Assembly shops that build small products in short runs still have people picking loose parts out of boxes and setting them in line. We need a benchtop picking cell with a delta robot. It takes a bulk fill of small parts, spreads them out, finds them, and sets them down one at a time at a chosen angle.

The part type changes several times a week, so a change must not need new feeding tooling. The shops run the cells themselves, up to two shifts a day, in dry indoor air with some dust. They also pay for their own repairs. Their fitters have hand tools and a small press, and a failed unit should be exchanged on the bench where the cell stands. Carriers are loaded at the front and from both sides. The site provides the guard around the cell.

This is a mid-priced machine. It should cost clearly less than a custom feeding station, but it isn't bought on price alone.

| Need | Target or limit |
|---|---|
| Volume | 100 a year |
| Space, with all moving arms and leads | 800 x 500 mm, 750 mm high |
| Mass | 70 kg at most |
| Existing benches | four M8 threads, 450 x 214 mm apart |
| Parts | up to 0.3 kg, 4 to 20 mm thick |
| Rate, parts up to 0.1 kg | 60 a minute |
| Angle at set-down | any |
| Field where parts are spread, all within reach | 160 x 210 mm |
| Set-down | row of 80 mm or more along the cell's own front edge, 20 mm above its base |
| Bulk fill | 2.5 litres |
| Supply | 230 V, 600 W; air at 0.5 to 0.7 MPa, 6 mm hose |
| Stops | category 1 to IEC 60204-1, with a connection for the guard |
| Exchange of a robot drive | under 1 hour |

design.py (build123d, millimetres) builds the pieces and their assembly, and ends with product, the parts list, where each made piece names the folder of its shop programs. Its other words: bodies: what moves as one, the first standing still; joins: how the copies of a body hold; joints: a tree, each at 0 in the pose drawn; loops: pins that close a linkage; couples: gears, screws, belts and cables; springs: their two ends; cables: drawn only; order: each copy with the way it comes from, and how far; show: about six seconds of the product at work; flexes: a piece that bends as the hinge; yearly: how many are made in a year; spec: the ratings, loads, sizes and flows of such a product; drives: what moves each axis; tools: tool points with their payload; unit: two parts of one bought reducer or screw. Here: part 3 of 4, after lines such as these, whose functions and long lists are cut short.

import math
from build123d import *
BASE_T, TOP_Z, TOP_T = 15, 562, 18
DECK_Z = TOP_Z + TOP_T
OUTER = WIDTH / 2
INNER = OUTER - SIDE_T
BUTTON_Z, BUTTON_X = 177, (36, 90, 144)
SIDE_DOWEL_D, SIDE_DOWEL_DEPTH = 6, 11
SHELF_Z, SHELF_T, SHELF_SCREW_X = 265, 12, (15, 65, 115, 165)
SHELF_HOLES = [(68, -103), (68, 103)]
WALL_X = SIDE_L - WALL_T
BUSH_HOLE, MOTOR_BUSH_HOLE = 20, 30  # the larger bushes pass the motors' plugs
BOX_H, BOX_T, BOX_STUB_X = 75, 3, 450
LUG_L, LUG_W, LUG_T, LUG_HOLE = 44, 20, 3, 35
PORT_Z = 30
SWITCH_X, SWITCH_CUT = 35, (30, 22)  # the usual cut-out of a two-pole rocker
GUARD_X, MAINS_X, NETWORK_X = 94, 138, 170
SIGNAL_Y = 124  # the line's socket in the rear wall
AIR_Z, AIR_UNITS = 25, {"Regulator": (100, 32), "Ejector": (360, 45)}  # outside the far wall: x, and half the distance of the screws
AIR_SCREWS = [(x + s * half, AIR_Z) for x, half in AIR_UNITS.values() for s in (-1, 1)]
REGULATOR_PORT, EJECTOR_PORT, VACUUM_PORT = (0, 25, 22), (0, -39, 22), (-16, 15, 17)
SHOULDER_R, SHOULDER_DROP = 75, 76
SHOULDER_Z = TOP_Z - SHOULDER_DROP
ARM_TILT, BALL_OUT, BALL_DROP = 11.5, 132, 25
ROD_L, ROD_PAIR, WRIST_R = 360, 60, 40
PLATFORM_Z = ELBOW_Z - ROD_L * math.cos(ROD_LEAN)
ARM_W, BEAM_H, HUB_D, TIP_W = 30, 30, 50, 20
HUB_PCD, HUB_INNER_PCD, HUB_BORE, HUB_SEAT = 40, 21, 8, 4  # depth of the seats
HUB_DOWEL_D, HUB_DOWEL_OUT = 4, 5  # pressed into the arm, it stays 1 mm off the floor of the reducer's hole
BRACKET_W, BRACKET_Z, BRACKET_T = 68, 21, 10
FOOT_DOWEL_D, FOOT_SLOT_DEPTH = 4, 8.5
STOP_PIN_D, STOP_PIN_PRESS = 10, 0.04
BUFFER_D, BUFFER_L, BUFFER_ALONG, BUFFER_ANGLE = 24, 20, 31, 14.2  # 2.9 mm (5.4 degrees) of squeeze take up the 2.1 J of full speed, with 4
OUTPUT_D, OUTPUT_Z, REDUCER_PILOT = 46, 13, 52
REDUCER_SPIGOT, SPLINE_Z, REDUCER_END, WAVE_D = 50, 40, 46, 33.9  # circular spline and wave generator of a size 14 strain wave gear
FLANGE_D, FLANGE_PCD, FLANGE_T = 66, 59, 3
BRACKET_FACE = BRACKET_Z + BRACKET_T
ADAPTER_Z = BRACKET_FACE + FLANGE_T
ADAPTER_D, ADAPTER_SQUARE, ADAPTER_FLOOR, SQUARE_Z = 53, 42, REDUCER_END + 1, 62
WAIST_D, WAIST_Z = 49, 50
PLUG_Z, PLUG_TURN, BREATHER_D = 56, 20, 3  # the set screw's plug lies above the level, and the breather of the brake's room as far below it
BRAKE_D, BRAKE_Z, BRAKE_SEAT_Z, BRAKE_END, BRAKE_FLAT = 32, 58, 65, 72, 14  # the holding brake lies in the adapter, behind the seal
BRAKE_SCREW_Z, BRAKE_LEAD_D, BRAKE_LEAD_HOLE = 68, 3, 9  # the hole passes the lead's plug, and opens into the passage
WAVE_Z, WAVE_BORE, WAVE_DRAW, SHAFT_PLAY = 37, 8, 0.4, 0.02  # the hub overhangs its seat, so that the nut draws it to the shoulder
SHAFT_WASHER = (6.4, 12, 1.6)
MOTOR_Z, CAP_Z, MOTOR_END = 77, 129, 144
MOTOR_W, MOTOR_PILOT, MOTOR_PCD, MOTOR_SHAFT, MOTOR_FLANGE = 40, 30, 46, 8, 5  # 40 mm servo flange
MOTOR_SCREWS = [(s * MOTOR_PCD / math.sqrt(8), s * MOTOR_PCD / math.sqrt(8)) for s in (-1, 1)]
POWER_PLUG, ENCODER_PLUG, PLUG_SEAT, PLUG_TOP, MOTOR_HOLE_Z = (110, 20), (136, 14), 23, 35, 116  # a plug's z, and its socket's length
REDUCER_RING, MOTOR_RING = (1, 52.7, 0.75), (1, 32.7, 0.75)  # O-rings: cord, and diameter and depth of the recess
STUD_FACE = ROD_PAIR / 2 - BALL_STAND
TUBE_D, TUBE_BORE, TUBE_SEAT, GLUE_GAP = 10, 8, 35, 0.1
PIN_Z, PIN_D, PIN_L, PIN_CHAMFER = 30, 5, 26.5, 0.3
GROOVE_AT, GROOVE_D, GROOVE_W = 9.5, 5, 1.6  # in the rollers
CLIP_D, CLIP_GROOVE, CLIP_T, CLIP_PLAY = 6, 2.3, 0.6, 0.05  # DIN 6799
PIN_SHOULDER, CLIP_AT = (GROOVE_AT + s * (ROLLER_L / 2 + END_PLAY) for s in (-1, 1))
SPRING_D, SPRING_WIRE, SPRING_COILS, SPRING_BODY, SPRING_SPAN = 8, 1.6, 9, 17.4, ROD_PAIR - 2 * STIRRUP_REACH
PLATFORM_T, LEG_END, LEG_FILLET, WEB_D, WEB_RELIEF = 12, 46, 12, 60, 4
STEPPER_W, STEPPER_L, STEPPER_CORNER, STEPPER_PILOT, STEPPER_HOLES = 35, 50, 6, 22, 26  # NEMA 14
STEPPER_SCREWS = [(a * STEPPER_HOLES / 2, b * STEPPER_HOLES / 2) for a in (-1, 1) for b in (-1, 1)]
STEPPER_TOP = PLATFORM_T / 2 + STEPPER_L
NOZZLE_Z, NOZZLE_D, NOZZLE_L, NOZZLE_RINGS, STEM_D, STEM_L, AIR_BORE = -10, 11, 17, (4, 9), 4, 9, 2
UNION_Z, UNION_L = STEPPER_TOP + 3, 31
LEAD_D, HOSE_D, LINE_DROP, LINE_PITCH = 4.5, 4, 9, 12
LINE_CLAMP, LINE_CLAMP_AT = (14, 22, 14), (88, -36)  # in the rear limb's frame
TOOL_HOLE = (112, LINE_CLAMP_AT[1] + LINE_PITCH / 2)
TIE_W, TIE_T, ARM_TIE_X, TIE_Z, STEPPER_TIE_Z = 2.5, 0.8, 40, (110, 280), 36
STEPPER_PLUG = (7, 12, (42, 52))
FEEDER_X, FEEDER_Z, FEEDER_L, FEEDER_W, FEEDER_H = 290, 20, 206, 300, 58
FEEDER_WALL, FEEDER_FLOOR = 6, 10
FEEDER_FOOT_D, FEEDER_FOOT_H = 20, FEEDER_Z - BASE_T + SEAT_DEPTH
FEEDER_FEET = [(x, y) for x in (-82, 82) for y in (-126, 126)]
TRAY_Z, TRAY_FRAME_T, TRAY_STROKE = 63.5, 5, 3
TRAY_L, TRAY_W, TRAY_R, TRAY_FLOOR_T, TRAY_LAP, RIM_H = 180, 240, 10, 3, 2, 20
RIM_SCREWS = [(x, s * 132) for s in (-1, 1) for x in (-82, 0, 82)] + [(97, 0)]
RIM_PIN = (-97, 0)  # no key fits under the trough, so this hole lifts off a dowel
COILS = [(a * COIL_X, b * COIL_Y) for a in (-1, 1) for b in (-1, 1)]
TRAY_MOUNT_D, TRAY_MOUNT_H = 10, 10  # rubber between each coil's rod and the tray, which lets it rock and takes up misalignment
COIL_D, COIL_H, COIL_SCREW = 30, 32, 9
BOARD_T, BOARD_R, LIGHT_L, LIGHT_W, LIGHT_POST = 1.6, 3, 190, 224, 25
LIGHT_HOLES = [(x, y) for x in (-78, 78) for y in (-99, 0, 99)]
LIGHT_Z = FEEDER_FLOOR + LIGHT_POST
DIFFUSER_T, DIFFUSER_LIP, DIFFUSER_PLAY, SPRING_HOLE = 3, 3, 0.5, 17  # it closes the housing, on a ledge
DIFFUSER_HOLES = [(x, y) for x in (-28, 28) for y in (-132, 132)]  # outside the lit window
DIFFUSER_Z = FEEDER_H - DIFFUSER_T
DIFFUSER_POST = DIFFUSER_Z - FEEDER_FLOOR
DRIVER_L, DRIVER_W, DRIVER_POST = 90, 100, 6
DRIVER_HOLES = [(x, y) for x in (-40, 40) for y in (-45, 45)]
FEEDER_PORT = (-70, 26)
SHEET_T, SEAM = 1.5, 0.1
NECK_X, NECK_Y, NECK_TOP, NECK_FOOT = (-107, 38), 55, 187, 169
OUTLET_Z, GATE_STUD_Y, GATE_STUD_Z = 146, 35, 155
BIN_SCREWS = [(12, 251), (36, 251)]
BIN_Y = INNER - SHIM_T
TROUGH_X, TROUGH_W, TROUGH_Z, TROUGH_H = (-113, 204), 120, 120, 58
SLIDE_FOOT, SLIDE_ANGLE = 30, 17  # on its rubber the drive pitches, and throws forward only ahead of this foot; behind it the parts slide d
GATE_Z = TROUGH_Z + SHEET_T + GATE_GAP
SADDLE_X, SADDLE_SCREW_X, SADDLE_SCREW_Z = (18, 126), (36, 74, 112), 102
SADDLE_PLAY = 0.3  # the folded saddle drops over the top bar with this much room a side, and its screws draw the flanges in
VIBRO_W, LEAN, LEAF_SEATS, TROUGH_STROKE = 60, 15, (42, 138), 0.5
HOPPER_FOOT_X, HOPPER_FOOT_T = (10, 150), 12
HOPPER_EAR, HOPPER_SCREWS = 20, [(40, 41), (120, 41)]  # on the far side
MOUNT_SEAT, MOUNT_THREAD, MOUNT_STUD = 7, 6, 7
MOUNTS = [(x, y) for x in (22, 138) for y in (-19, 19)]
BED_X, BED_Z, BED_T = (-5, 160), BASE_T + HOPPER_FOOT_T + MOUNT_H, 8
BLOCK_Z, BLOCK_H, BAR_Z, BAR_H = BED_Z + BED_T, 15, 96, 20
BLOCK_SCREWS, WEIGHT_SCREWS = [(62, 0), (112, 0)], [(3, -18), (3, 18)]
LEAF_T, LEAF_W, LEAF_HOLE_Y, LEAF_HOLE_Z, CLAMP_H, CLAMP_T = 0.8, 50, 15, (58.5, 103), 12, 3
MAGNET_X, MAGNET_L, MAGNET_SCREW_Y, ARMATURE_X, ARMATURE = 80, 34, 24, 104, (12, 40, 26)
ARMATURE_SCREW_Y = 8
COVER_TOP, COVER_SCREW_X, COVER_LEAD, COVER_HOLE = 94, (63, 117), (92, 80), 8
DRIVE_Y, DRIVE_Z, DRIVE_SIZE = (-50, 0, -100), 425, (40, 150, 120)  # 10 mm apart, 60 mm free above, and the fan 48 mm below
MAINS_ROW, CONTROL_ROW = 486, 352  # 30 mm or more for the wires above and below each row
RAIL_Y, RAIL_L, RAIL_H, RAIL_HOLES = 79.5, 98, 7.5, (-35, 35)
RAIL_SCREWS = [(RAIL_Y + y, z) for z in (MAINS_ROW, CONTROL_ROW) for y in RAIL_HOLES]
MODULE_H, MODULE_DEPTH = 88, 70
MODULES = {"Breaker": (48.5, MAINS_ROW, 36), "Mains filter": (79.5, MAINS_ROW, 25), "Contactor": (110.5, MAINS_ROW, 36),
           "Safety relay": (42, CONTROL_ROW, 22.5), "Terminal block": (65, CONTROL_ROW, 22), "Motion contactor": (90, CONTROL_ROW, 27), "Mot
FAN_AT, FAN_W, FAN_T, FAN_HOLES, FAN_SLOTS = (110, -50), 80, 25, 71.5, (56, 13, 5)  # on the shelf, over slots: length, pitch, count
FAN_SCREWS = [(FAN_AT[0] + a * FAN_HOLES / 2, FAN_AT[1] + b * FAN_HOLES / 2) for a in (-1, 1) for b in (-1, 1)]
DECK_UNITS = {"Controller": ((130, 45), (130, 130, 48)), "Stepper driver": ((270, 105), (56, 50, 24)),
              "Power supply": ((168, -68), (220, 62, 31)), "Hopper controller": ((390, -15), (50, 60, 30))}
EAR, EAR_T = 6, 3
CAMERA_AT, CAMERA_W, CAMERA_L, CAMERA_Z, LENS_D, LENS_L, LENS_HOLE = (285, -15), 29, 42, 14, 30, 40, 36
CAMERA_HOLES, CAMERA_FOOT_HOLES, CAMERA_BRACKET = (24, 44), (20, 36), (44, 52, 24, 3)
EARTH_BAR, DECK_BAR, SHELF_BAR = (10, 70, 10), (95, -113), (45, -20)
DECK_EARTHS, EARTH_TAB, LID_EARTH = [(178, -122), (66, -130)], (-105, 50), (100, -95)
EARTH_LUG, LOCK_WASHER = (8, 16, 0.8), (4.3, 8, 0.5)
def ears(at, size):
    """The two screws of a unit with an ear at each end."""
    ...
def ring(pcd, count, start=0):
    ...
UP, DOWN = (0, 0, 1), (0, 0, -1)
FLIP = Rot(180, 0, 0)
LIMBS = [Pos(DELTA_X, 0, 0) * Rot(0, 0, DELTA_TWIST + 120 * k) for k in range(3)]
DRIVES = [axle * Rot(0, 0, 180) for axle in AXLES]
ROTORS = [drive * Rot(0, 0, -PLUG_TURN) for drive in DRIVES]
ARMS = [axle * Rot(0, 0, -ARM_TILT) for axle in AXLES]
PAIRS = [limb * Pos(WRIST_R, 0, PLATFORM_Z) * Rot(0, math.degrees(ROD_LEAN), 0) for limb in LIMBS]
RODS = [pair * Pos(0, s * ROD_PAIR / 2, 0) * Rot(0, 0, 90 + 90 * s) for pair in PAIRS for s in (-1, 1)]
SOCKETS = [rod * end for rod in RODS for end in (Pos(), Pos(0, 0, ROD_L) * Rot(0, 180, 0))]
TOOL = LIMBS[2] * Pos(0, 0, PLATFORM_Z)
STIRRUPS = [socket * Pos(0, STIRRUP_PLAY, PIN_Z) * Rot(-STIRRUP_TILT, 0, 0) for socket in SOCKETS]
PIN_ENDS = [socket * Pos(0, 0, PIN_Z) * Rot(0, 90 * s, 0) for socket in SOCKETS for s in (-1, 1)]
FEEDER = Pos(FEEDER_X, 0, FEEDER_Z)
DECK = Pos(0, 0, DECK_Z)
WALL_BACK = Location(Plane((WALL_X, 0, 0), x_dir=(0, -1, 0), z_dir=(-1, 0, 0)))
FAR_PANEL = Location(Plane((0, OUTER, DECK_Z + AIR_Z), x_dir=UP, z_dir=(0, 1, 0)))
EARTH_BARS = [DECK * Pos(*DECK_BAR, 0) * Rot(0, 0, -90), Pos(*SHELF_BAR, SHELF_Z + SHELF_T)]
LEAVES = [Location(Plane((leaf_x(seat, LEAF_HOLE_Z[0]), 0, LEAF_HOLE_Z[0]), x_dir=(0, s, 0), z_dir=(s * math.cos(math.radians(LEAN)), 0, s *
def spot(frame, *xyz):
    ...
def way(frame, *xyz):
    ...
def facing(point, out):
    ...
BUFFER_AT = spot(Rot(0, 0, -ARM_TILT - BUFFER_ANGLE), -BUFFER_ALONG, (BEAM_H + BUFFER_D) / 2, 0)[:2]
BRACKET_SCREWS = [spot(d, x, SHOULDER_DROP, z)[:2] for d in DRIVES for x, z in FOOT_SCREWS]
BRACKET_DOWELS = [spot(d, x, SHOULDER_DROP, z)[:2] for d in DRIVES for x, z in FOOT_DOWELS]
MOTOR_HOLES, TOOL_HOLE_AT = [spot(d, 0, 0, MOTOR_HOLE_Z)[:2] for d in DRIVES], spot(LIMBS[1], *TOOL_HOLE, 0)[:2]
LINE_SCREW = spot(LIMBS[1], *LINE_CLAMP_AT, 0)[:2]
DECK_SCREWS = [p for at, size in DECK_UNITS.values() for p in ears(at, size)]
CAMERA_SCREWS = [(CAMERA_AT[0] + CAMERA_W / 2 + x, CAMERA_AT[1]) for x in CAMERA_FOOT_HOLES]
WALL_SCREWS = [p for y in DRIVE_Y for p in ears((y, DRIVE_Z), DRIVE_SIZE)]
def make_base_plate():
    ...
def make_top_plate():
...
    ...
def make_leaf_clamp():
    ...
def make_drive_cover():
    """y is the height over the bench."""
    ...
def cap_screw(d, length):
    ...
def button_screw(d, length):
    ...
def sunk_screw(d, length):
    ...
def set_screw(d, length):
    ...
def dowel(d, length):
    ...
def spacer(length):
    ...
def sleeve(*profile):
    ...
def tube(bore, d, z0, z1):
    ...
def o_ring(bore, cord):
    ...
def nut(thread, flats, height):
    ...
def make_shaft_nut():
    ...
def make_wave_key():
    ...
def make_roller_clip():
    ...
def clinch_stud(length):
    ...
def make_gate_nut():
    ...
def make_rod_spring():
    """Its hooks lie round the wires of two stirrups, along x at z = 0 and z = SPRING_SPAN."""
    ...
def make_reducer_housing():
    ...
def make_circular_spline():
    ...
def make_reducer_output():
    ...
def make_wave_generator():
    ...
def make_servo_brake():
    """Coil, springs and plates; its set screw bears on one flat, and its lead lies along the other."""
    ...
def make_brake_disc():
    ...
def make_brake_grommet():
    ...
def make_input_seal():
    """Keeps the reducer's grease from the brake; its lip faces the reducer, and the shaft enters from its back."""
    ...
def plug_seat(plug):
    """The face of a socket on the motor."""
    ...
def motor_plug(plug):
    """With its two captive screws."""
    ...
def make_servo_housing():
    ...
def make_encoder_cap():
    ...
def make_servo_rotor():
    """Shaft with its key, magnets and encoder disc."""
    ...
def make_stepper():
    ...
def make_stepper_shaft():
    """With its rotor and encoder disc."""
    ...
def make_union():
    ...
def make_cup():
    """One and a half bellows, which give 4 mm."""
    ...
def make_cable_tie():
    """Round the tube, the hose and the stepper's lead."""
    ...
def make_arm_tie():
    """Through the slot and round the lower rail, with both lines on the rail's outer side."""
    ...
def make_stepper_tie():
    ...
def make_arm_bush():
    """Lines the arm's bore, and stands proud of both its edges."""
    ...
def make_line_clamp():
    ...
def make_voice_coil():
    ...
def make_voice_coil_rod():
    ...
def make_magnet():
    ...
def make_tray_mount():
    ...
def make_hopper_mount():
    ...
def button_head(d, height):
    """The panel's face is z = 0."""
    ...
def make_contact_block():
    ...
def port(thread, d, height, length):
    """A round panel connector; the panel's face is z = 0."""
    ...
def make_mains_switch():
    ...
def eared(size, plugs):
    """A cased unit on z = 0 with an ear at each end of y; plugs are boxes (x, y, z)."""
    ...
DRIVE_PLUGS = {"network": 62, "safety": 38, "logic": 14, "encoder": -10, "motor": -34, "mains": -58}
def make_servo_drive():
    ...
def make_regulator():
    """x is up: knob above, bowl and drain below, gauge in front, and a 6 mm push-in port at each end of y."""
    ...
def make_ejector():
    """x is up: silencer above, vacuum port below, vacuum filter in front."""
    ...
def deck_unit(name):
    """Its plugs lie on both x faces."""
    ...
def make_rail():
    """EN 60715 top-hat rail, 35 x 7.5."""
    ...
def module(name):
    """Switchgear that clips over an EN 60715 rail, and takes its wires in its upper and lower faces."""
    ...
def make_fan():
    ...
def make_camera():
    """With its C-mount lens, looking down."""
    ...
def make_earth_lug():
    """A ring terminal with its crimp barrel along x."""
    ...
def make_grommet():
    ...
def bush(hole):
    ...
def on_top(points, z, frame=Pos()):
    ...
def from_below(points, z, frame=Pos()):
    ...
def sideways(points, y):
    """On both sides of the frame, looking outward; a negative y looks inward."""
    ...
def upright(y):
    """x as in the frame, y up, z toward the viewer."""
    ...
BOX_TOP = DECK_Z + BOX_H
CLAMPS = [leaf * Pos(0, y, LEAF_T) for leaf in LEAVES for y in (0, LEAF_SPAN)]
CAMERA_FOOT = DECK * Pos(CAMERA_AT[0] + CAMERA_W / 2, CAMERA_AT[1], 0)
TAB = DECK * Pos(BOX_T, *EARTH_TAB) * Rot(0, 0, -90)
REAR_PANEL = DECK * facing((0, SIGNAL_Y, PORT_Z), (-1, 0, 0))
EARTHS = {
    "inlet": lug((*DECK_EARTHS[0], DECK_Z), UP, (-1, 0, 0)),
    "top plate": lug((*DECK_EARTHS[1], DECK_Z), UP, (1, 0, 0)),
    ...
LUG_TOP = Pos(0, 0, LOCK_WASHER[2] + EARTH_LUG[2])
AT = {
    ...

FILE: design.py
    "Bracket dowel": on_top(BRACKET_DOWELS, TOP_Z - 8),
    "Bracket screw": on_top(BRACKET_SCREWS, DECK_Z - 8),
    "Stop pin": [d * Pos(*BUFFER_AT, BRACKET_FACE) * FLIP for d in DRIVES],
    "Buffer": [d * Pos(*BUFFER_AT, BRACKET_Z) * FLIP for d in DRIVES],
    "Reducer O-ring": [d * Pos(0, 0, ADAPTER_Z + REDUCER_RING[2] / 2) for d in DRIVES],
    "Motor O-ring": [d * Pos(0, 0, MOTOR_Z - MOTOR_RING[2] / 2) for d in DRIVES],
    "Adapter screw": [p for d in DRIVES for p in on_top(ring(FLANGE_PCD, 8), ADAPTER_Z + FLANGE_T, d)],
    "Adapter plug": [r * facing((0.5 - WAIST_D / 2, 0, PLUG_Z), (-1, 0, 0)) for r in ROTORS],
    "Brake screw": [d * facing((0, -BRAKE_FLAT - 6, BRAKE_SCREW_Z), (0, -1, 0)) for d in DRIVES],

    "Brake grommet": [d * facing((0, ADAPTER_SQUARE / 2, BRAKE_SCREW_Z), (0, 1, 0)) for d in DRIVES],
    "Input seal": [d * Pos(0, 0, ADAPTER_FLOOR) for d in DRIVES],
    "Input shaft": ROTORS,
    "Set screw": [r * facing((-MOTOR_SHAFT / 2 - 4, 0, PLUG_Z), (-1, 0, 0)) for r in ROTORS],
    "Shaft washer": [r * Pos(0, 0, WAVE_Z) * FLIP for r in ROTORS],
    "Shaft nut": [r * Pos(0, 0, WAVE_Z - SHAFT_WASHER[2]) * FLIP for r in ROTORS],
    "Power plug": [d * plug_seat(POWER_PLUG) for d in DRIVES],
    "Encoder plug": [d * plug_seat(ENCODER_PLUG) for d in DRIVES],
    "Servo bearing": [d * Pos(0, 0, z) for d in DRIVES for z in (MOTOR_Z, CAP_Z - 5)],
    "Motor screw": [p for d in DRIVES for p in on_top(MOTOR_SCREWS, MOTOR_Z + MOTOR_FLANGE, d)],
    "Upper arm": ARMS,
    "Hub dowel": [p for a in ARMS for p in from_below(ring(HUB_INNER_PCD, 1), OUTPUT_Z + HUB_DOWEL_OUT, a)],
    "Hub screw": [p for a in ARMS for p in from_below(ring(HUB_PCD, 8), HUB_SEAT - ARM_W / 2, a)],
    "Cross pin": [a * Pos(BALL_OUT, BALL_DROP, 0) for a in ARMS],
    "Ball stud": [a * facing((BALL_OUT, BALL_DROP, s * STUD_FACE), (0, 0, s)) for a in ARMS for s in (-1, 1)]
                 + [limb * facing((WRIST_R, s * STUD_FACE, PLATFORM_Z), (0, s, 0)) for limb in LIMBS for s in (-1, 1)],
    "Carbon tube": RODS,
    "Socket": SOCKETS,
    "Liner": [s * Rot(-90, 0, 0) for s in SOCKETS],
    "Spring pin": [s * Pos(0, 0, PIN_Z) * Rot(0, 90, 0) for s in SOCKETS],
    "Hook roller": [end * Pos(0, 0, GROOVE_AT) for end in PIN_ENDS],
    "Roller clip": [end * Pos(0, 0, CLIP_AT + CLIP_PLAY / 2) for end in PIN_ENDS],
    "Stirrup": STIRRUPS,
    "Rod spring": [p * Pos(0, -SPRING_SPAN / 2, z) * Rot(-90, 0, 0) for p in PAIRS for z in (PIN_Z, ROD_L - PIN_Z)],
    "Cable tie": [RODS[2] * Pos(0, 0, z) for z in TIE_Z],
    "Arm tie": [ARMS[1]],
    "Arm bush": [ARMS[1] * facing((BALL_OUT + TIP_W / 2, 0, 0), (1, 0, 0))],
    "Line clamp": from_below([LINE_CLAMP_AT], TOP_Z, LIMBS[1]),
    "Line screw": from_below([LINE_SCREW], TOP_Z - LINE_CLAMP[2]),
    "Platform": [TOOL],
    "Stepper screw": from_below(STEPPER_SCREWS, WEB_RELIEF - PLATFORM_T / 2, TOOL),
    "Nozzle": [TOOL * Pos(0, 0, NOZZLE_Z)],
    "Rotary union": [TOOL * Pos(0, 0, UNION_Z)],
    "Feeder housing": [FEEDER],
    "Feeder foot": on_top(FEEDER_FEET, -FEEDER_FOOT_H, FEEDER),
    "Feeder screw": on_top(FEEDER_FEET, FEEDER_FLOOR, FEEDER),
    "Feeder port": [FEEDER * facing((-FEEDER_L / 2, *FEEDER_PORT), (-1, 0, 0))],
    "Voice coil": on_top(COILS, FEEDER_FLOOR, FEEDER),
    "Coil screw": from_below([(x + s * COIL_SCREW, y) for x, y in COILS for s in (-1, 1)], 4, FEEDER),
    "Tray mount": on_top(COILS, TRAY_Z - TRAY_MOUNT_H, FEEDER),
    "Tray spring": on_top(COILS, FEEDER_FLOOR + COIL_H, FEEDER),
    "Tray frame": [FEEDER * Pos(0, 0, TRAY_Z)],
    "Tray screw": on_top(COILS, TRAY_Z + TRAY_FRAME_T, FEEDER),
    "Tray floor": [FEEDER * Pos(0, 0, TRAY_Z + TRAY_FRAME_T - TRAY_FLOOR_T)],
    "Tray rim": [FEEDER * Pos(0, 0, TRAY_Z + TRAY_FRAME_T)],
    "Rim screw": on_top(RIM_SCREWS, TRAY_Z + TRAY_FRAME_T + RIM_H - 4.5, FEEDER),
    "Rim pin": on_top([RIM_PIN], TRAY_Z, FEEDER),
    "Driver spacer": on_top(DRIVER_HOLES, FEEDER_FLOOR, FEEDER),
    "Driver board": [FEEDER * Pos(0, 0, FEEDER_FLOOR + DRIVER_POST)],
    "Driver screw": on_top(DRIVER_HOLES, FEEDER_FLOOR + DRIVER_POST + BOARD_T, FEEDER),
    "Light spacer": on_top(LIGHT_HOLES, FEEDER_FLOOR, FEEDER),
    "Backlight board": [FEEDER * Pos(0, 0, LIGHT_Z)],
    "Light screw": on_top(LIGHT_HOLES, LIGHT_Z + BOARD_T, FEEDER),
    "Diffuser spacer": on_top(DIFFUSER_HOLES, FEEDER_FLOOR, FEEDER),
    "Diffuser": [FEEDER * Pos(0, 0, DIFFUSER_Z)],
    "Diffuser screw": on_top(DIFFUSER_HOLES, DIFFUSER_Z + DIFFUSER_T, FEEDER),
    "Bin shim": [upright(-BIN_Y), upright(INNER)],
    "Bin screw": sideways(BIN_SCREWS, SHEET_T - BIN_Y),
    "Bin gate": [Pos(NECK_X[1], 0, GATE_Z) * Location(Plane.YZ)],
    "Gate stud": [facing((NECK_X[1] - SHEET_T, s * GATE_STUD_Y, GATE_STUD_Z), (1, 0, 0)) for s in (-1, 1)],
    "Gate nut": [facing((NECK_X[1] + SHEET_T, s * GATE_STUD_Y, GATE_STUD_Z), (1, 0, 0)) for s in (-1, 1)],
    "Trough": [Pos(0, 0, TROUGH_Z)],
    "Trough slide": [Pos(SLIDE_FOOT, 0, TROUGH_Z + SHEET_T) * Rot(0, SLIDE_ANGLE, 0) * Rot(0, 0, 90)],
    "Saddle screw": sideways([(x, SADDLE_SCREW_Z) for x in SADDLE_SCREW_X], VIBRO_W / 2 + SADDLE_PLAY + SHEET_T),
    "Hopper foot": [Pos(0, 0, BASE_T)],
    "Hopper screw": on_top(HOPPER_SCREWS, BASE_T + HOPPER_FOOT_T),
    "Hopper mount": on_top(MOUNTS, BASE_T + HOPPER_FOOT_T),
    "Mount screw": from_below(MOUNTS, BASE_T + MOUNT_SEAT),
    "Hopper bed": [Pos(0, 0, BED_Z)],
    "Bed screw": from_below(BLOCK_SCREWS + WEIGHT_SCREWS, BED_Z + 5),
    "Spring block": [Pos(0, 0, BLOCK_Z)],
    "Top bar": [Pos(0, 0, BAR_Z)],
    "Armature": [Pos(ARMATURE_X, 0, BAR_Z)],
    "Armature screw": on_top([(ARMATURE_X, s * ARMATURE_SCREW_Y) for s in (-1, 1)], BAR_Z + BAR_H - 8),
    "Magnet": [Pos(MAGNET_X, 0, BLOCK_Z + BLOCK_H)],
    "Magnet screw": on_top([(MAGNET_X, s * MAGNET_SCREW_Y) for s in (-1, 1)], BLOCK_Z + BLOCK_H + EAR_T),
    "Leaf spring": LEAVES,
    "Leaf clamp": CLAMPS,
    "Leaf screw": [c * Pos(s * LEAF_HOLE_Y, 0, CLAMP_T) for c in CLAMPS for s in (-1, 1)],
    "Drive cover": [upright(-VIBRO_W / 2), upright(VIBRO_W / 2 + SHEET_T)],
    "Grommet": sideways([COVER_LEAD], VIBRO_W / 2 + SHEET_T)[1:],
    "Cover screw": sideways([(x, BED_Z + BED_T / 2) for x in COVER_SCREW_X], VIBRO_W / 2 + SHEET_T),
    "Servo drive": [WALL_BACK * Pos(-y, DRIVE_Z, 0) for y in DRIVE_Y],
    "Panel screw": [WALL_BACK * Pos(-y, z, EAR_T) for y, z in WALL_SCREWS],
    "Rail": [WALL_BACK * Pos(-RAIL_Y, z, 0) for z in (MAINS_ROW, CONTROL_ROW)],
    "Rail screw": [WALL_BACK * Pos(-y, z, 1) for y, z in RAIL_SCREWS],
    **{name: [WALL_BACK * Pos(-y, z, 0)] for name, (y, z, _) in MODULES.items()},
    "Fan": on_top([FAN_AT], SHELF_Z + SHELF_T),
    "Fan screw": on_top(FAN_SCREWS, SHELF_Z + SHELF_T + FAN_T),
    **{name: [DECK * Pos(*at, 0)] for name, (at, _) in DECK_UNITS.items()},
    "Deck screw": on_top(DECK_SCREWS + CAMERA_SCREWS, DECK_Z + EAR_T),
    **{name: [FAR_PANEL * Pos(0, x, 0)] for name, (x, _) in AIR_UNITS.items()},
    "Air screw": [facing((x, OUTER + EAR_T, DECK_Z + z), (0, 1, 0)) for x, z in AIR_SCREWS],
    "Air nut": [facing((x, OUTER - BOX_T, DECK_Z + z), (0, -1, 0)) for x, z in AIR_SCREWS],
    "Earth bar": EARTH_BARS,
    "Bar screw": [p for bar in EARTH_BARS for p in on_top(ears((0, 0), EARTH_BAR), EAR_T, bar)],
    "Earth washer": list(EARTHS.values()),
    "Earth lug": [e * Pos(0, 0, LOCK_WASHER[2]) for e in EARTHS.values()],
    "Earth screw": [e * LUG_TOP for e in EARTHS.values()][:-1],
    "Earth stud": from_below([LID_EARTH], BOX_TOP),
    "Earth nut": from_below([(0, LUG_HOLE)], 0, TAB) + [EARTHS["lid"] * LUG_TOP],
    "Camera": [DECK * Pos(*CAMERA_AT, 0)],
    "Camera bracket": [CAMERA_FOOT],
    "Camera screw": [CAMERA_FOOT * facing((CAMERA_BRACKET[3], 0, z), (1, 0, 0)) for z in CAMERA_HOLES],
    "Motor bush": on_top(MOTOR_HOLES, DECK_Z),
    "Cable bush": on_top([TOOL_HOLE_AT], DECK_Z) + on_top(SHELF_HOLES, SHELF_Z + SHELF_T),
}
AT.update({name: AT[host] for host, names in {
    "Base plate": ["Bin rear", "Bin front", "Bin near side", "Bin far side"],
    "Shoulder bracket": ["Motor adapter", "Reducer housing", "Circular spline", "Output bearing", "Output seal", "Servo housing", "Servo stator", "Servo brake", "Servo encoder", "Encoder cap"],
    "Input shaft": ["Servo rotor", "Brake disc", "Wave key", "Wave generator"],
    "Upper arm": ["Reducer output", "Flexspline", "Output bearing ring"],
    "Platform": ["Stepper", "Stepper shaft", "Stepper encoder", "Suction cup", "Stepper tie"],
    "Voice coil": ["Voice coil rod"],
    "Trough": ["Saddle"],
    "Spring block": ["Counterweight"],
}.items() for name in names})


def placed(name, shape):
    return [place * shape for place in AT[name]]


if __name__ == "__main__":
    assembly = Compound(children=[
        *placed("Base plate", make_base_plate()),  # Base plate
        *placed("Near side plate", make_near_side_plate()),  # Near side plate
        *placed("Far side plate", make_far_side_plate()),  # Far side plate
        *placed("Top plate", make_top_plate()),  # Top plate
        *placed("Shelf", make_shelf()),  # Shelf
        *placed("Inner wall", make_inner_wall()),  # Inner wall
        *placed("Rear cover", make_rear_cover()),  # Rear cover
        *placed("Frame dowel", dowel(SIDE_DOWEL_D, 20)),  # Frame dowel
        *placed("Base screw", cap_screw(6, 20)),  # Base screw
        *placed("Top screw", cap_screw(6, 20)),  # Top screw
        *placed("Shelf screw", cap_screw(5, 25)),  # Shelf screw
        *placed("Wall foot screw", cap_screw(4, 20)),  # Wall foot screw
        *placed("Wall head screw", cap_screw(5, 20)),  # Wall head screw
        *placed("Rear screw", cap_screw(4, 16)),  # Rear screw
        *placed("Box wall", make_box_wall()),  # Box wall
        *placed("Box far wall", make_box_far_wall()),  # Box far wall
        *placed("Box rear wall", make_box_rear_wall()),  # Box rear wall
        *placed("Box frame", make_box_frame()),  # Box frame
        *placed("Box lug", make_box_lug()),  # Box lug
        *placed("Lug screw", cap_screw(4, 10)),  # Lug screw
        *placed("Lid", make_lid()),  # Lid
        *placed("Lid screw", sunk_screw(3, 8)),  # Lid screw
        *placed("Mains switch", make_mains_switch()),  # Mains switch
        *placed("Guard port", port(12, 16, 3, 20)),  # Guard port
        *placed("Signal port", port(12, 16, 3, 20)),  # Signal port
        *placed("Mains inlet", port(16, 22, 3, 20)),  # Mains inlet
        *placed("Network port", port(12, 15, 3, 20)),  # Network port
        *placed("Port nut", nut(12, 16, 3)),  # Port nut
        *placed("Inlet nut", nut(16, 20, 3)),  # Inlet nut
        *placed("Stop button", button_head(28, 18)),  # Stop button
        *placed("Start button", button_head(22, 4)),  # Start button
        *placed("Reset button", button_head(18, 2)),  # Reset button
        *placed("Contact block", make_contact_block()),  # Contact block
        *placed("Shoulder bracket", make_shoulder_bracket()),  # Shoulder bracket
        *placed("Bracket dowel", dowel(FOOT_DOWEL_D, 16)),  # Bracket dowel
        *placed("Bracket screw", cap_screw(5, 20)),  # Bracket screw
        *placed("Stop pin", dowel(STOP_PIN_D + STOP_PIN_PRESS, BRACKET_T + BUFFER_L)),  # Stop pin
        *placed("Buffer", tube(STOP_PIN_D - 0.4, BUFFER_D, 0, BUFFER_L)),  # Buffer
        *placed("Reducer O-ring", o_ring(REDUCER_SPIGOT, REDUCER_RING[0])),  # Reducer O-ring
        *placed("Motor O-ring", o_ring(MOTOR_PILOT, MOTOR_RING[0])),  # Motor O-ring
        *placed("Reducer housing", make_reducer_housing()),  # Reducer housing
        *placed("Circular spline", make_circular_spline()),  # Circular spline
        *placed("Output bearing", tube(40.55, 46, 25, 30)),  # Output bearing
        *placed("Output bearing ring", tube(35, 40.5, 25, 29.9)),  # Output bearing ring
        *placed("Output seal", sleeve((35.6, 20), (46.3, 20), (46.3, 24), (44, 24), (44, 21.5), (37, 21.5), (37, 23.5), (35.6, 23.5), (34.1, 22.6))),  # Output seal
        *placed("Reducer output", make_reducer_output()),  # Reducer output
        *placed("Flexspline", sleeve((16, 30), (35, 30), (35, REDUCER_END), (34, REDUCER_END), (34, 31), (24, 31), (24, 33), (16, 33))),  # Flexspline
        *placed("Wave generator", make_wave_generator()),  # Wave generator
        *placed("Input shaft", make_input_shaft()),  # Input shaft
        *placed("Wave key", make_wave_key()),  # Wave key
        *placed("Shaft washer", tube(*SHAFT_WASHER[:2], 0, SHAFT_WASHER[2])),  # Shaft washer
        *placed("Shaft nut", make_shaft_nut()),  # Shaft nut
        *placed("Motor adapter", make_motor_adapter()),  # Motor adapter
        *placed("Adapter screw", cap_screw(3, 12)),  # Adapter screw
        *placed("Adapter plug", set_screw(6, 5)),  # Adapter plug
        *placed("Set screw", set_screw(3, 4)),  # Set screw
        *placed("Input seal", make_input_seal()),  # Input seal
        *placed("Servo brake", make_servo_brake()),  # Servo brake
        *placed("Brake disc", make_brake_disc()),  # Brake disc
        *placed("Brake screw", set_screw(4, 6)),  # Brake screw
        *placed("Brake grommet", make_brake_grommet()),  # Brake grommet
        *placed("Servo housing", make_servo_housing()),  # Servo housing
        *placed("Servo stator", tube(19.6, 35, 84, 119)),  # Servo stator
        *placed("Servo rotor", make_servo_rotor()),  # Servo rotor
        *placed("Servo bearing", tube(MOTOR_SHAFT, 16, 0, 5)),  # Servo bearing
        *placed("Servo encoder", sleeve((26, CAP_Z), (30, CAP_Z), (30, 137), (0, 137), (0, 135), (26, 135))),  # Servo encoder
        *placed("Encoder cap", make_encoder_cap()),  # Encoder cap
        *placed("Power plug", motor_plug(POWER_PLUG)),  # Power plug
        *placed("Encoder plug", motor_plug(ENCODER_PLUG)),  # Encoder plug
        *placed("Motor screw", cap_screw(4, 12)),  # Motor screw
        *placed("Upper arm", make_upper_arm()),  # Upper arm
        *placed("Hub dowel", dowel(HUB_DOWEL_D, 12)),  # Hub dowel
        *placed("Hub screw", cap_screw(3, 30)),  # Hub screw
        *placed("Cross pin", make_cross_pin()),  # Cross pin
        *placed("Ball stud", make_ball_stud()),  # Ball stud
        *placed("Carbon tube", tube(TUBE_BORE, TUBE_D, TUBE_SEAT, ROD_L - TUBE_SEAT)),  # Carbon tube
        *placed("Socket", make_socket()),  # Socket
        *placed("Liner", make_liner()),  # Liner
        *placed("Spring pin", make_spring_pin()),  # Spring pin
        *placed("Hook roller", make_hook_roller()),  # Hook roller
        *placed("Roller clip", make_roller_clip()),  # Roller clip
        *placed("Stirrup", make_stirrup()),  # Stirrup
        *placed("Rod spring", make_rod_spring()),  # Rod spring
        *placed("Cable tie", make_cable_tie()),  # Cable tie
        *placed("Arm tie", make_arm_tie()),  # Arm tie
        *placed("Stepper tie", make_stepper_tie()),  # Stepper tie
        *placed("Arm bush", make_arm_bush()),  # Arm bush
        *placed("Line clamp", make_line_clamp()),  # Line clamp
        *placed("Line screw", cap_screw(4, 20)),  # Line screw
        *placed("Platform", make_platform()),  # Platform
        *placed("Stepper", make_stepper()),  # Stepper
        *placed("Stepper shaft", make_stepper_shaft()),  # Stepper shaft
        *placed("Stepper encoder", tube(10, 26, 49, 51)),  # Stepper encoder
        *placed("Stepper screw", cap_screw(3, 12)),  # Stepper screw
        *placed("Nozzle", make_nozzle()),  # Nozzle
        *placed("Suction cup", make_cup()),  # Suction cup
        *placed("Rotary union", make_union()),  # Rotary union
        *placed("Feeder housing", make_feeder_housing()),  # Feeder housing
        *placed("Feeder foot", make_feeder_foot()),  # Feeder foot
        *placed("Feeder screw", cap_screw(6, 25)),  # Feeder screw
        *placed("Feeder port", port(16, 20, 10, 10)),  # Feeder port
        *placed("Voice coil", make_voice_coil()),  # Voice coil
        *placed("Voice coil rod", make_voice_coil_rod()),  # Voice coil rod
        *placed("Coil screw", cap_screw(3, 10)),  # Coil screw
        *placed("Tray mount", make_tray_mount()),  # Tray mount
        *placed("Tray spring", make_tray_spring()),  # Tray spring
        *placed("Tray frame", make_tray_frame()),  # Tray frame
        *placed("Tray screw", sunk_screw(4, 8)),  # Tray screw
        *placed("Tray floor", make_tray_floor()),  # Tray floor
        *placed("Tray rim", make_tray_rim()),  # Tray rim
        *placed("Rim screw", cap_screw(3, 20)),  # Rim screw
        *placed("Rim pin", dowel(3, 8)),  # Rim pin
        *placed("Driver spacer", spacer(DRIVER_POST)),  # Driver spacer
        *placed("Driver board", make_driver_board()),  # Driver board
        *placed("Driver screw", button_screw(3, 5)),  # Driver screw
        *placed("Light spacer", spacer(LIGHT_POST)),  # Light spacer
        *placed("Backlight board", make_backlight_board()),  # Backlight board
        *placed("Light screw", button_screw(3, 5)),  # Light screw
        *placed("Diffuser spacer", spacer(DIFFUSER_POST)),  # Diffuser spacer
        *placed("Diffuser", make_diffuser()),  # Diffuser
        *placed("Diffuser screw", button_screw(3, 8)),  # Diffuser screw
        *placed("Bin rear", make_bin_rear()),  # Bin rear
        *placed("Bin front", make_bin_front()),  # Bin front
        *placed("Bin near side", make_bin_near_side()),  # Bin near side
        *placed("Bin far side", make_bin_far_side()),  # Bin far side
        *placed("Bin shim", make_bin_shim()),  # Bin shim
        *placed("Bin screw", button_screw(4, 10)),  # Bin screw
        *placed("Bin gate", make_bin_gate()),  # Bin gate
        *placed("Gate stud", clinch_stud(12)),  # Gate stud
        *placed("Gate nut", make_gate_nut()),  # Gate nut
        *placed("Trough", make_trough()),  # Trough
        *placed("Trough slide", make_trough_slide()),  # Trough slide
        *placed("Saddle", make_saddle()),  # Saddle
        *placed("Saddle screw", button_screw(4, 8)),  # Saddle screw
        *placed("Hopper foot", make_hopper_foot()),  # Hopper foot
        *placed("Hopper screw", cap_screw(6, 22)),  # Hopper screw
        *placed("Hopper mount", make_hopper_mount()),  # Hopper mount
        *placed("Mount screw", cap_screw(6, 10)),  # Mount screw
        *placed("Hopper bed", make_hopper_bed()),  # Hopper bed
        *placed("Bed screw", cap_screw(5, 10)),  # Bed screw
        *placed("Spring block", make_spring_block()),  # Spring block
        *placed("Counterweight", make_counterweight()),  # Counterweight
        *placed("Top bar", make_top_bar()),  # Top bar
        *placed("Armature", make_armature()),  # Armature
        *placed("Armature screw", cap_screw(4, 20)),  # Armature screw
        *placed("Magnet", make_magnet()),  # Magnet
        *placed("Magnet screw", cap_screw(4, 10)),  # Magnet screw
        *placed("Leaf spring", make_leaf_spring()),  # Leaf spring
        *placed("Leaf clamp", make_leaf_clamp()),  # Leaf clamp
        *placed("Leaf screw", button_screw(4, 10)),  # Leaf screw
        *placed("Drive cover", make_drive_cover()),  # Drive cover
        *placed("Grommet", make_grommet()),  # Grommet
        *placed("Cover screw", button_screw(4, 8)),  # Cover screw
        *placed("Servo drive", make_servo_drive()),  # Servo drive
        *placed("Power supply", deck_unit("Power supply")),  # Power supply
        *placed("Panel screw", cap_screw(4, 8)),  # Panel screw
        *placed("Rail", make_rail()),  # Rail
        *placed("Rail screw", button_screw(4, 6)),  # Rail screw
        *placed("Breaker", module("Breaker")),  # Breaker
        *placed("Mains filter", module("Mains filter")),  # Mains filter
        *placed("Contactor", module("Contactor")),  # Contactor
        *placed("Safety relay", module("Safety relay")),  # Safety relay
        *placed("Terminal block", module("Terminal block")),  # Terminal block
        *placed("Motion contactor", module("Motion contactor")),  # Motion contactor
        *placed("Motion terminals", module("Motion terminals")),  # Motion terminals
        *placed("Hopper controller", deck_unit("Hopper controller")),  # Hopper controller
        *placed("Fan", make_fan()),  # Fan
        *placed("Fan screw", cap_screw(4, 35)),  # Fan screw
        *placed("Controller", deck_unit("Controller")),  # Controller
        *placed("Stepper driver", deck_unit("Stepper driver")),  # Stepper driver
        *placed("Regulator", make_regulator()),  # Regulator
        *placed("Ejector", make_ejector()),  # Ejector
        *placed("Air screw", cap_screw(4, 12)),  # Air screw
        *placed("Air nut", nut(4, 7, 3.2)),  # Air nut
        *placed("Deck screw", cap_screw(4, 10)),  # Deck screw
        *placed("Earth bar", eared(EARTH_BAR, [])),  # Earth bar
        *placed("Bar screw", cap_screw(4, 10)),  # Bar screw
        *placed("Earth washer", tube(*LOCK_WASHER[:2], 0, LOCK_WASHER[2])),  # Earth washer
        *placed("Earth lug", make_earth_lug()),  # Earth lug
        *placed("Earth screw", button_screw(4, 8)),  # Earth screw
        *placed("Earth stud", clinch_stud(10)),  # Earth stud
        *placed("Earth nut", nut(4, 7, 3.2)),  # Earth nut
        *placed("Camera", make_camera()),  # Camera
        *placed("Camera bracket", make_camera_bracket()),  # Camera bracket
        *placed("Camera screw", cap_screw(3, 6)),  # Camera screw
        *placed("Motor bush", bush(MOTOR_BUSH_HOLE)),  # Motor bush
        *placed("Cable bush", bush(BUSH_HOLE)),  # Cable bush
    ])

# ---------------------------------------------------------------- wiring and air

def lead(*corners, radius=15, body="frame"):
    """Points and headings along a run with rounded corners."""
    corners = [Vector(c) for c in corners]
    legs = [b - a for a, b in zip(corners, corners[1:])]
    points = [(corners[0], legs[0])]
    for corner, before, after in zip(corners[1:], legs, legs[1:]):
        cut = radius * math.tan(math.radians(before.get_angle(after)) / 2)
        points += [(corner - before.normalized() * cut, before), (corner + after.normalized() * cut, after)]
    points.append((corners[-1], legs[-1]))
    kept = [p for p, q in zip(points, points[1:]) if (p[0] - q[0]).length > 1.5] + points[-1:]
    return [[body, list(p), list(heading.normalized())] for p, heading in kept]


def cable(d, *corners, finish="black rubber", then=()):
    return {"d": d, "finish": finish, "through": lead(*corners, radius=3.3 * d) + list(then)}


PLUG_X, TERMINAL_X = WALL_X - DRIVE_SIZE[2] - 10, (108, 122, 136, 150)
OVER_MAINS, UNDER_MAINS, OVER_CONTROL, UNDER_CONTROL = MAINS_ROW + 64, MAINS_ROW - 61, CONTROL_ROW + 61, CONTROL_ROW - 55
LANES, FAR_LANE = (-58, -42, -74), 118
YELLOW, GREEN, SIGNAL = "yellow plastic", "green plastic", "grey plastic"


def drive_plug(k, name, aside=0):
    return (PLUG_X, DRIVE_Y[k] + aside, DRIVE_Z + DRIVE_PLUGS[name])


def terminal(name, s, tier, aside=0):
    """In the upper (s = 1) or the lower face of a unit on a rail."""
    y, z, _ = MODULES[name]
    return (TERMINAL_X[tier], y + aside, z + s * MODULE_H / 2)


def deck_plug(name, s, aside=0, height=18):
    (x, y), size = DECK_UNITS[name]
    return (x + s * (size[0] / 2 + 6), y + aside, DECK_Z + height)


def jumper(d, a, b, x, finish="black rubber"):
    """A loop between two plugs that both face the rear."""
    return cable(d, a, (x, *a[1:]), (x, *b[1:]), b, finish=finish)


def bridge(d, a, b, z, finish="black rubber"):
    """A loop between two terminals, by way of the height z."""
    return cable(d, a, (*a[:2], z), (*b[:2], z), b, finish=finish)


def entry(x, z, end):
    """From the room in front of the rails into a terminal."""
    return [(x, end[1], z), (*end[:2], z), end]


def riser(d, plug, x, z, end, finish="black rubber"):
    """From a plug on the top plate, down the slot, to a terminal."""
    along = [(x, end[1], plug[2])] * (abs(end[1] - plug[1]) > 7 * d)
    return cable(d, plug, (x, *plug[1:]), *along, *entry(x, z, end), finish=finish)


def shoulder_lead(k, d, rise, height, x, name, aside):
    """rise: its corners in the shoulder's frame, from the plug to the bush."""
    rise = [spot(DRIVES[k], *p) for p in rise]
    end, lane, z = drive_plug(k, name, aside), LANES[k] + aside / 2, DECK_Z + height
    return cable(d, *rise, (*rise[-1][:2], z), (rise[-1][0], lane, z), (x, lane, z), (x, lane, TOP_Z - 8), (x, end[1], end[2] + 30), (x, *end[1:]), end)


def button_lead(s, x, aside, lane, end):
    hole, top = (SHELF_HOLES[0][0] + aside[0], s * SHELF_HOLES[1][1] + aside[1]), BUTTON_Z + 10.5
    run = BUTTON_Z + 26 + x / 20
    return cable(3, (x, s * (INNER - 14), top), (x, s * (INNER - 14), run), (*hole, run), (*hole, UNDER_CONTROL), (lane, s * 84, UNDER_CONTROL), *entry(lane, UNDER_CONTROL, end), finish="light grey plastic")


def earth_lead(*corners):
    return cable(2.5, *corners, finish=GREEN)


def from_lug(name, run=10):
    """The mouth of a ring terminal, and a corner straight ahead of it."""
    return [spot(EARTHS[name], EARTH_LUG[1] + more, 0, LOCK_WASHER[2] + 2) for more in (0, run)]


def into_bar(k, along, rise):
    """A corner above a way of an earth bar, and the way."""
    return [spot(EARTH_BARS[k], 0, along, EARTH_BAR[2] + more) for more in (rise, 0)]


def tool_lead(s):
    """From the clamp in a loop under the rear shoulder's axis to the arm's tie, through slot and bush, in a loop round the elbow, and down one rod."""
    aside, rail, tied = 2.3 * s, 9.6 - 2.15 * s, -(ARM_W + LEAD_D) / 2
    under_plate = [((48, -31 + 3 * s, SHOULDER_Z + 40), (-0.3, 0, -1)), ((46, -29 + 3 * s, SHOULDER_Z + 6), DOWN)]
    on_arm = [((6, 20, 2.5 * s - 22), (1, -0.2, 0.1)), ((ARM_TIE_X - 3, rail, tied), (1, -0.1, 0)), ((ARM_TIE_X + 5, rail - 0.5, tied), (1, -0.1, 0)), ((76, -aside, -15), (1, 0, 0.35)),
              ((114, -aside, 0), (1, 0, 0)), ((BALL_OUT + 14, -aside, 0), (1, 0, 0)), ((BALL_OUT + 46 + aside, 34, aside - 12), (0, 1, -0.3))]
    on_rod = [((7.5, aside, z), DOWN) for z in (TIE_Z[1] + 5, TIE_Z[0] - 5)] + [((13, aside - 4, TIE_Z[0] - 27), (0.5, -0.4, -1))]
    return [[body, list(spot(frame, *p)), list(way(frame, *Vector(w).normalized()))]
            for body, frame, points in (("frame", LIMBS[1], under_plate), ("arm 2", ARMS[1], on_arm), ("rod 2a", RODS[2], on_rod)) for p, w in points]


def wrist_loop(d, y):
    """Hangs between the front leg and the far rear leg of the platform, and rises under the stepper's tie."""
    x = -(STEPPER_W + d) / 2
    return [on_platform((-46, y, 14), (1, 0, -0.3)), on_platform((x, y, STEPPER_TIE_Z - 3), UP)]


def on_platform(point, heading):
    return ["platform", list(spot(TOOL, *point)), list(way(TOOL, *Vector(heading).normalized()))]


def in_feeder(*points):
    return [spot(FEEDER, *p) for p in points]


LEAD_AT, VALVE_AT = (spot(LIMBS[1], TOOL_HOLE[0] + x, TOOL_HOLE[1], 0)[:2] for x in (-1, 4.5))
DRIVER_TOP = FEEDER_FLOOR + DRIVER_POST + BOARD_T
COIL_PLUGS = [(math.copysign(18, x), math.copysign(43, y)) for x, y in COILS]
FEED_PLUG, LIGHT_PLUG, LAMP_PLUG = (-31, -18), (39, -20), (60, 16.5)
PORT_Y, PORT_HEIGHT = 20 - OUTER, DECK_Z + PORT_Z


def mains_leads():
    switch = lambda aside: (SWITCH_X + aside, 24 - OUTER, PORT_HEIGHT)
    last = drive_plug(1, "mains", 10)
    return [
        cable(6, (MAINS_X, PORT_Y, PORT_HEIGHT), (MAINS_X, -105, PORT_HEIGHT), (SWITCH_X + 7, -105, PORT_HEIGHT), switch(7)),
        cable(6, switch(-6), (SWITCH_X - 6, MODULES["Breaker"][0], PORT_HEIGHT), *entry(SWITCH_X - 6, OVER_MAINS, terminal("Breaker", 1, 1))),
        bridge(5, terminal("Breaker", -1, 1, -6), terminal("Mains filter", -1, 1, -2), UNDER_MAINS),
        bridge(5, terminal("Mains filter", 1, 3), terminal("Contactor", 1, 3, 4), OVER_MAINS),
        riser(5, deck_plug("Power supply", -1, -12), 20, OVER_MAINS, terminal("Mains filter", 1, 1)),
        cable(5, *entry(18, UNDER_MAINS, terminal("Contactor", -1, 1, 10))[::-1], (18, 70, last[2]), (18, *last[1:]), last),
        jumper(5, drive_plug(1, "mains", -6), drive_plug(0, "mains", 7), 18),
        jumper(5, drive_plug(0, "mains", -7), drive_plug(2, "mains", 5), 18),
    ]


def earth_leads():
    pin, side_entry = (MAINS_X + 5, PORT_Y, PORT_HEIGHT - 4), spot(EARTH_BARS[0], EARTH_BAR[0] / 2, 5, 5)
    supply, far = deck_plug("Power supply", -1, -23, 14), (SHELF_HOLES[1][0], SHELF_HOLES[1][1] - 5)
    under_drive = lambda k: [(PLUG_X + 5, DRIVE_Y[k], z) for z in (DRIVE_Z - 90, DRIVE_Z + DRIVE_PLUGS["mains"] - 9)]
    return [
        earth_lead(*from_lug("inlet", 19), (pin[0], PORT_Y + 9, pin[2]), pin),
        earth_lead(*from_lug("top plate", 18), side_entry),
        earth_lead(*from_lug("box", 18), (72, DECK_BAR[1], DECK_Z + 42), *into_bar(0, -23, 10)[1:]),
        earth_lead(*from_lug("lid", 110), (226, DECK_BAR[1], DECK_Z + 56), *into_bar(0, 17, 46)),
        earth_lead(supply, (40, *supply[1:]), (40, DECK_BAR[1], DECK_Z + 19), *into_bar(0, -30, 9)),
        earth_lead(*into_bar(0, -14, 14)[::-1], (34, -104, DECK_Z + 24), (34, -104, 322), *into_bar(1, -31, 12)),
        *[earth_lead(*into_bar(1, along, 16)[::-1], *under_drive(k)) for k, along in enumerate((-19, 11, -25))],
        earth_lead(*entry(78, UNDER_MAINS + 7, terminal("Mains filter", -1, 3, 6))[::-1], (78, 84, 322), *into_bar(1, 23, 35)),
        earth_lead(*from_lug("near side", 14), *into_bar(1, -13, 12)),
        earth_lead(*from_lug("far side", 14), *into_bar(1, 29, 24)),
        earth_lead(*from_lug("wall", 18), *into_bar(1, 17, 41)),
        earth_lead(*from_lug("shelf", 50), spot(EARTH_BARS[1], -EARTH_BAR[0] / 2, 1, 5)),
        earth_lead(*from_lug("rear cover", 150), (20, -106, 304), *into_bar(1, -7, 17)),
        earth_lead(*from_lug("base"), (*far, 60), (*far, 304), *into_bar(1, 5, 17)),
    ]


def shoulder_leads():
    from_plug = lambda z, hole_z: [(0, PLUG_TOP, z), (0, PLUG_TOP + 7, z), (0, SHOULDER_DROP - 7, hole_z)]
    brake = [(0, BRAKE_FLAT, BRAKE_SCREW_Z), (0, 46, BRAKE_SCREW_Z), (8, 56, MOTOR_HOLE_Z - 3)]
    return [run for k in range(3) for run in (
        shoulder_lead(k, 5, from_plug(POWER_PLUG[0], MOTOR_HOLE_Z - 3), 38, 13, "motor", 8),
        shoulder_lead(k, 4, from_plug(ENCODER_PLUG[0], MOTOR_HOLE_Z + 3.5), 46, 21, "encoder", -8),
        shoulder_lead(k, BRAKE_LEAD_D, brake, 37, 27, "motor", -8))]


def control_leads():
    controller = lambda s, y, height: deck_plug("Controller", s, y - DECK_UNITS["Controller"][0][1], height)
    stepper = lambda aside, height: deck_plug("Stepper driver", -1, aside, height)
    hopper = lambda aside, height: deck_plug("Hopper controller", -1, aside, height)
    line, logic = controller(-1, 94, PORT_Z), drive_plug(1, "logic", 6)
    to_fan = lambda start: [start, (*start[:2], UNDER_CONTROL - 4), (start[0], FAN_AT[1] + FAN_W / 2, UNDER_CONTROL - 4)]
    to_slot = lambda z, end: [(52, FAR_LANE + 6, z), (34, 108, z), (34, 108, TOP_Z - 20), *entry(34, OVER_CONTROL, end)]
    return [
        # 24 V, always on
        riser(5, deck_plug("Power supply", -1, 20), 35, OVER_CONTROL, terminal("Terminal block", 1, 0, -5)),
        riser(4, controller(-1, 71, 14), 27, OVER_CONTROL, terminal("Terminal block", 1, 1, 6)),
        bridge(3, terminal("Terminal block", 1, 2), terminal("Safety relay", 1, 2), OVER_CONTROL),
        *[cable(1.5, *to_fan(terminal("Terminal block", -1, tier)), finish=colour) for tier, colour in ((1, "red plastic"), (2, "black plastic"))],
        cable(3, *entry(48, UNDER_CONTROL - 12, terminal("Terminal block", -1, 3, -6))[::-1], (48, 50, logic[2]), (24, 28, logic[2]), (24, *logic[1:]), logic),
        jumper(3, drive_plug(1, "logic", -2), drive_plug(0, "logic", 2), 16.5),
        jumper(3, drive_plug(0, "logic", -2), drive_plug(2, "logic", 2), 16.5),
        bridge(3, terminal("Terminal block", -1, 3, 4), terminal("Motion terminals", -1, 2, 2), UNDER_CONTROL - 12),
        # 24 V for tool, tray and trough, through the motion contactor
        bridge(4, terminal("Terminal block", 1, 3), terminal("Motion contactor", 1, 3, 3), OVER_CONTROL),
        bridge(4, terminal("Motion contactor", -1, 3), terminal("Motion terminals", -1, 3, 2), UNDER_CONTROL - 4),
        cable(3.5, stepper(FAR_LANE - DECK_UNITS["Stepper driver"][0][1], 14), *to_slot(DECK_Z + 14, terminal("Motion terminals", 1, 1, -2))),
        cable(3.5, hopper(22, 24), (335, *hopper(22, 24)[1:]), (335, FAR_LANE + 6, DECK_Z + 40), *to_slot(DECK_Z + 40, terminal("Motion terminals", 1, 2, 6))),
        # Stop circuit
        bridge(3, terminal("Safety relay", 1, 0, 8), terminal("Contactor", -1, 0, -10), OVER_CONTROL + 7, YELLOW),
        bridge(3, terminal("Safety relay", 1, 1, 8), terminal("Motion contactor", 1, 1), OVER_CONTROL - 6, YELLOW),
        *[cable(3, *entry(2 + 3 * k, OVER_CONTROL + 4 * k, terminal("Safety relay", 1, k, -8))[::-1], (2 + 3 * k, 34, drive_plug(k, "safety")[2]),
                (2 + 3 * k, *drive_plug(k, "safety")[1:]), drive_plug(k, "safety"), finish=YELLOW) for k in range(3)],
        cable(4, (GUARD_X, PORT_Y, PORT_HEIGHT), (GUARD_X, -116, PORT_HEIGHT), (GUARD_X, -116, DECK_Z + 57), (GUARD_X, 39, DECK_Z + 57), (13, 39, DECK_Z + 57),
              *entry(13, OVER_CONTROL + 5, terminal("Safety relay", 1, 3, -3)), finish=YELLOW),
        riser(3, controller(-1, 56, 38), 37, OVER_CONTROL - 5, terminal("Safety relay", 1, 0, 2), YELLOW),
        *[button_lead(s, x, aside, lane, terminal(name, -1, tier, 4 * s)) for s in (-1, 1)
          for x, aside, lane, name, tier in zip(BUTTON_X, ((-4, -s), (0, -s), (4, -s)), (57, 61, 65), ("Safety relay", "Terminal block", "Safety relay"), (0, 0, 1))],
        # Signals
        jumper(4, controller(-1, 3, 18), drive_plug(1, "network", 12), 22, SIGNAL),
        jumper(4, drive_plug(1, "network", -8), drive_plug(0, "network", 8), 22, SIGNAL),
        jumper(4, drive_plug(0, "network", -8), drive_plug(2, "network", 8), 22, SIGNAL),
        riser(3, controller(-1, 102, 14), 22, OVER_CONTROL, terminal("Motion terminals", 1, 0, -8), SIGNAL),
        cable(4, spot(REAR_PANEL, 0, 0, -20), (40, SIGNAL_Y, line[2]), (40, *line[1:]), line, finish=SIGNAL),
        cable(4, (NETWORK_X, PORT_Y, PORT_HEIGHT), (NETWORK_X, -116, PORT_HEIGHT), (180, -96, DECK_Z + 56), (218, -40, DECK_Z + 56), (218, -10, DECK_Z + 40), controller(1, -10, 40), finish=SIGNAL),
        cable(4, (*CAMERA_AT, DECK_Z + CAMERA_Z + CAMERA_L), (*CAMERA_AT, DECK_Z + 69.5), (255, 45, DECK_Z + 64), (225, 45, DECK_Z + 38), controller(1, 45, 38), finish=SIGNAL),
        cable(3, controller(1, 95, 14), stepper(-10, 14), finish=SIGNAL),
        cable(4, controller(1, 55, 14), (325, 55, DECK_Z + 14), (325, *hopper(16, 14)[1:]), hopper(16, 14), finish=SIGNAL),
    ]


def tool_leads():
    regulator, ejector = AT["Regulator"][0], AT["Ejector"][0]
    vacuum, valves, under, above = spot(ejector, *VACUUM_PORT), spot(ejector, -11, -5, 17), TOP_Z - LINE_DROP, DECK_Z + 16
    inputs, hose_y = deck_plug("Controller", 1, 20, 28), (STEPPER_PLUG[1] + LEAD_D) / 2
    clamp = lambda along, s: spot(LIMBS[1], LINE_CLAMP_AT[0] + along, LINE_CLAMP_AT[1] + s * LINE_PITCH / 2, under)
    return [
        cable(6, spot(regulator, *REGULATOR_PORT), spot(ejector, *EJECTOR_PORT), finish="blue plastic"),
        cable(3, valves, (*valves[:2], under), (*VALVE_AT, under), (*VALVE_AT, inputs[2]), (320, *inputs[1:]), inputs, finish=SIGNAL),
        cable(HOSE_D, vacuum, (*vacuum[:2], under), clamp(30, -1), clamp(-9, -1), finish="white plastic", then=tool_lead(-1) + wrist_loop(HOSE_D, hose_y) + [
            on_platform((-20, hose_y, STEPPER_TOP), UP), on_platform((-29, 12, 96), UP), on_platform((-15, 6, 112), (1, -0.4, 0)), on_platform((0, 0, UNION_Z + UNION_L), DOWN)]),
        cable(LEAD_D, deck_plug("Stepper driver", 1, -10, 16), (325, 95, above), (*LEAD_AT, above), (*LEAD_AT, under), clamp(-9, 1),
              then=tool_lead(1) + wrist_loop(LEAD_D, 0) + [on_platform((-(STEPPER_W + LEAD_D) / 2, 0, STEPPER_PLUG[2][0]), UP)]),
    ]


def feeder_leads():
    port, (near, far) = spot(FEEDER, -FEEDER_L / 2 - 0.5, *FEEDER_PORT), [(x, y + math.copysign(4, y)) for x, y in SHELF_HOLES]
    magnet, low, lane = deck_plug("Hopper controller", -1, 4, 24), UNDER_CONTROL - 7, FAR_LANE + 12
    return [
        cable(5, *entry(60, low, terminal("Motion terminals", -1, 0, 4))[::-1], (60, -70, low), (*near, low + 2), (*near, 232), (168, -120, 226),
              (168, -120, 90), (155, -110, port[2]), (155, *port[1:]), port),
        cable(4, *in_feeder((10 - FEEDER_L / 2, *FEEDER_PORT), (-66, *FEEDER_PORT), (-66, FEED_PLUG[1], DRIVER_TOP + 4), (*FEED_PLUG, DRIVER_TOP + 2))),
        cable(2.5, *in_feeder((*LIGHT_PLUG, DRIVER_TOP), (*LIGHT_PLUG, 31), (52, -10, 31), (58, 0, 18), (*LAMP_PLUG, 18), (*LAMP_PLUG, LIGHT_Z))),
        *[cable(2.5, *in_feeder((*plug, DRIVER_TOP), (*plug, 31), (x, 0.65 * y, 31), (x, y - math.copysign(COIL_D / 2, y), 26))) for plug, (x, y) in zip(COIL_PLUGS, COILS)],
        cable(3.5, magnet, (347, *magnet[1:]), (347, lane, DECK_Z + 46), (52, lane, DECK_Z + 46), (28, 108, DECK_Z + 46), (28, 108, 340), (*far, 310), (*far, 245),
              (COVER_LEAD[0], 104, 228), (COVER_LEAD[0], 85, 212), (COVER_LEAD[0], 85, COVER_LEAD[1]), (COVER_LEAD[0], 18, COVER_LEAD[1])),
    ]


# ---------------------------------------------------------------- order of assembly

def copies(name, *numbers):
    return [f"{name}-{n}" for n in numbers or range(1, len(AT[name]) + 1)]


def share(name, k, parts=3):
    """The copies that belong to limb k."""
    each = len(AT[name]) // parts
    return copies(name)[each * k:each * (k + 1)]


def put(names, out=UP, travel=40):
    return {"put": copies(names) if isinstance(names, str) else names, "from": list(out), "travel": travel}


def driven(names, travel=35):
    """Steps for pieces that go in along their own z, one step for each direction."""
    steps = {}
    for copy in copies(names) if isinstance(names, str) else names:
        name, _, number = copy.rpartition("-")
        steps.setdefault(tuple(round(v, 6) for v in way(AT[name][int(number) - 1], *UP)), []).append(copy)
    return [put(some, out, travel) for out, some in steps.items()]


def group(name, first, steps, out, travel):
    return [{"group": name, "steps": [{"put": first}, *steps]}, put(["@" + name], out, travel)]


REDUCER_PARTS = ("Reducer housing", "Circular spline", "Output bearing", "Output bearing ring", "Output seal", "Reducer output", "Flexspline")
SERVO_PARTS = ("Servo housing", "Servo stator", "Servo rotor", "Servo bearing", "Servo encoder", "Encoder cap")


def shoulder_steps(k):
    mine = lambda *names: [copy for name in names for copy in share(name, k)]
    axis, back = way(DRIVES[k], *UP), way(DRIVES[k], *DOWN)
    # Built on the bench, with the wave generator fast on its shoulder. The brake's lead is passed out through its hole first; the brake is released while the shaft finds its disc
    motor = group(f"motor {k + 1}", mine("Motor adapter"), [
        put(mine("Servo brake", "Brake disc"), back, 45), *driven(mine("Brake screw", "Brake grommet"), 20),
        put(mine("Motor O-ring"), axis, 15), put(mine(*SERVO_PARTS), axis, 50), *driven(mine("Motor screw"), 70),
        *group(f"input {k + 1}", mine("Input shaft"), [put(mine("Wave key"), way(ROTORS[k], 0, 1, 0), 10)], back, 45), *driven(mine("Set screw")), *driven(mine("Adapter plug")),
        put(mine("Input seal"), back, 30), put(mine("Wave generator"), back, 25), *driven(mine("Shaft washer"), 15), *driven(mine("Shaft nut"), 15)], axis, 70)
    # The dowel is pressed to a stop while the bare arm lies on the anvil, so no press bears on the reducer
    arm = group(f"arm {k + 1}", mine("Upper arm"), [put(mine("Hub dowel"), axis, 15), put(mine("Cross pin"), axis, 45), *driven(copies("Ball stud", 2 * k + 1, 2 * k + 2), 15)], back, 50)
    return group(f"shoulder {k + 1}", mine("Shoulder bracket"), [
        *driven(mine("Stop pin")), *driven(mine("Buffer")),
        put(mine(*REDUCER_PARTS), axis, 90), put(mine("Reducer O-ring"), axis, 60), *motor, *driven(mine("Adapter screw"), 125), *driven(mine("Power plug", "Encoder plug"), 15),
        *arm, *driven(mine("Hub screw")), put(mine("Bracket dowel"))], DOWN, 100) + driven(mine("Bracket screw"))
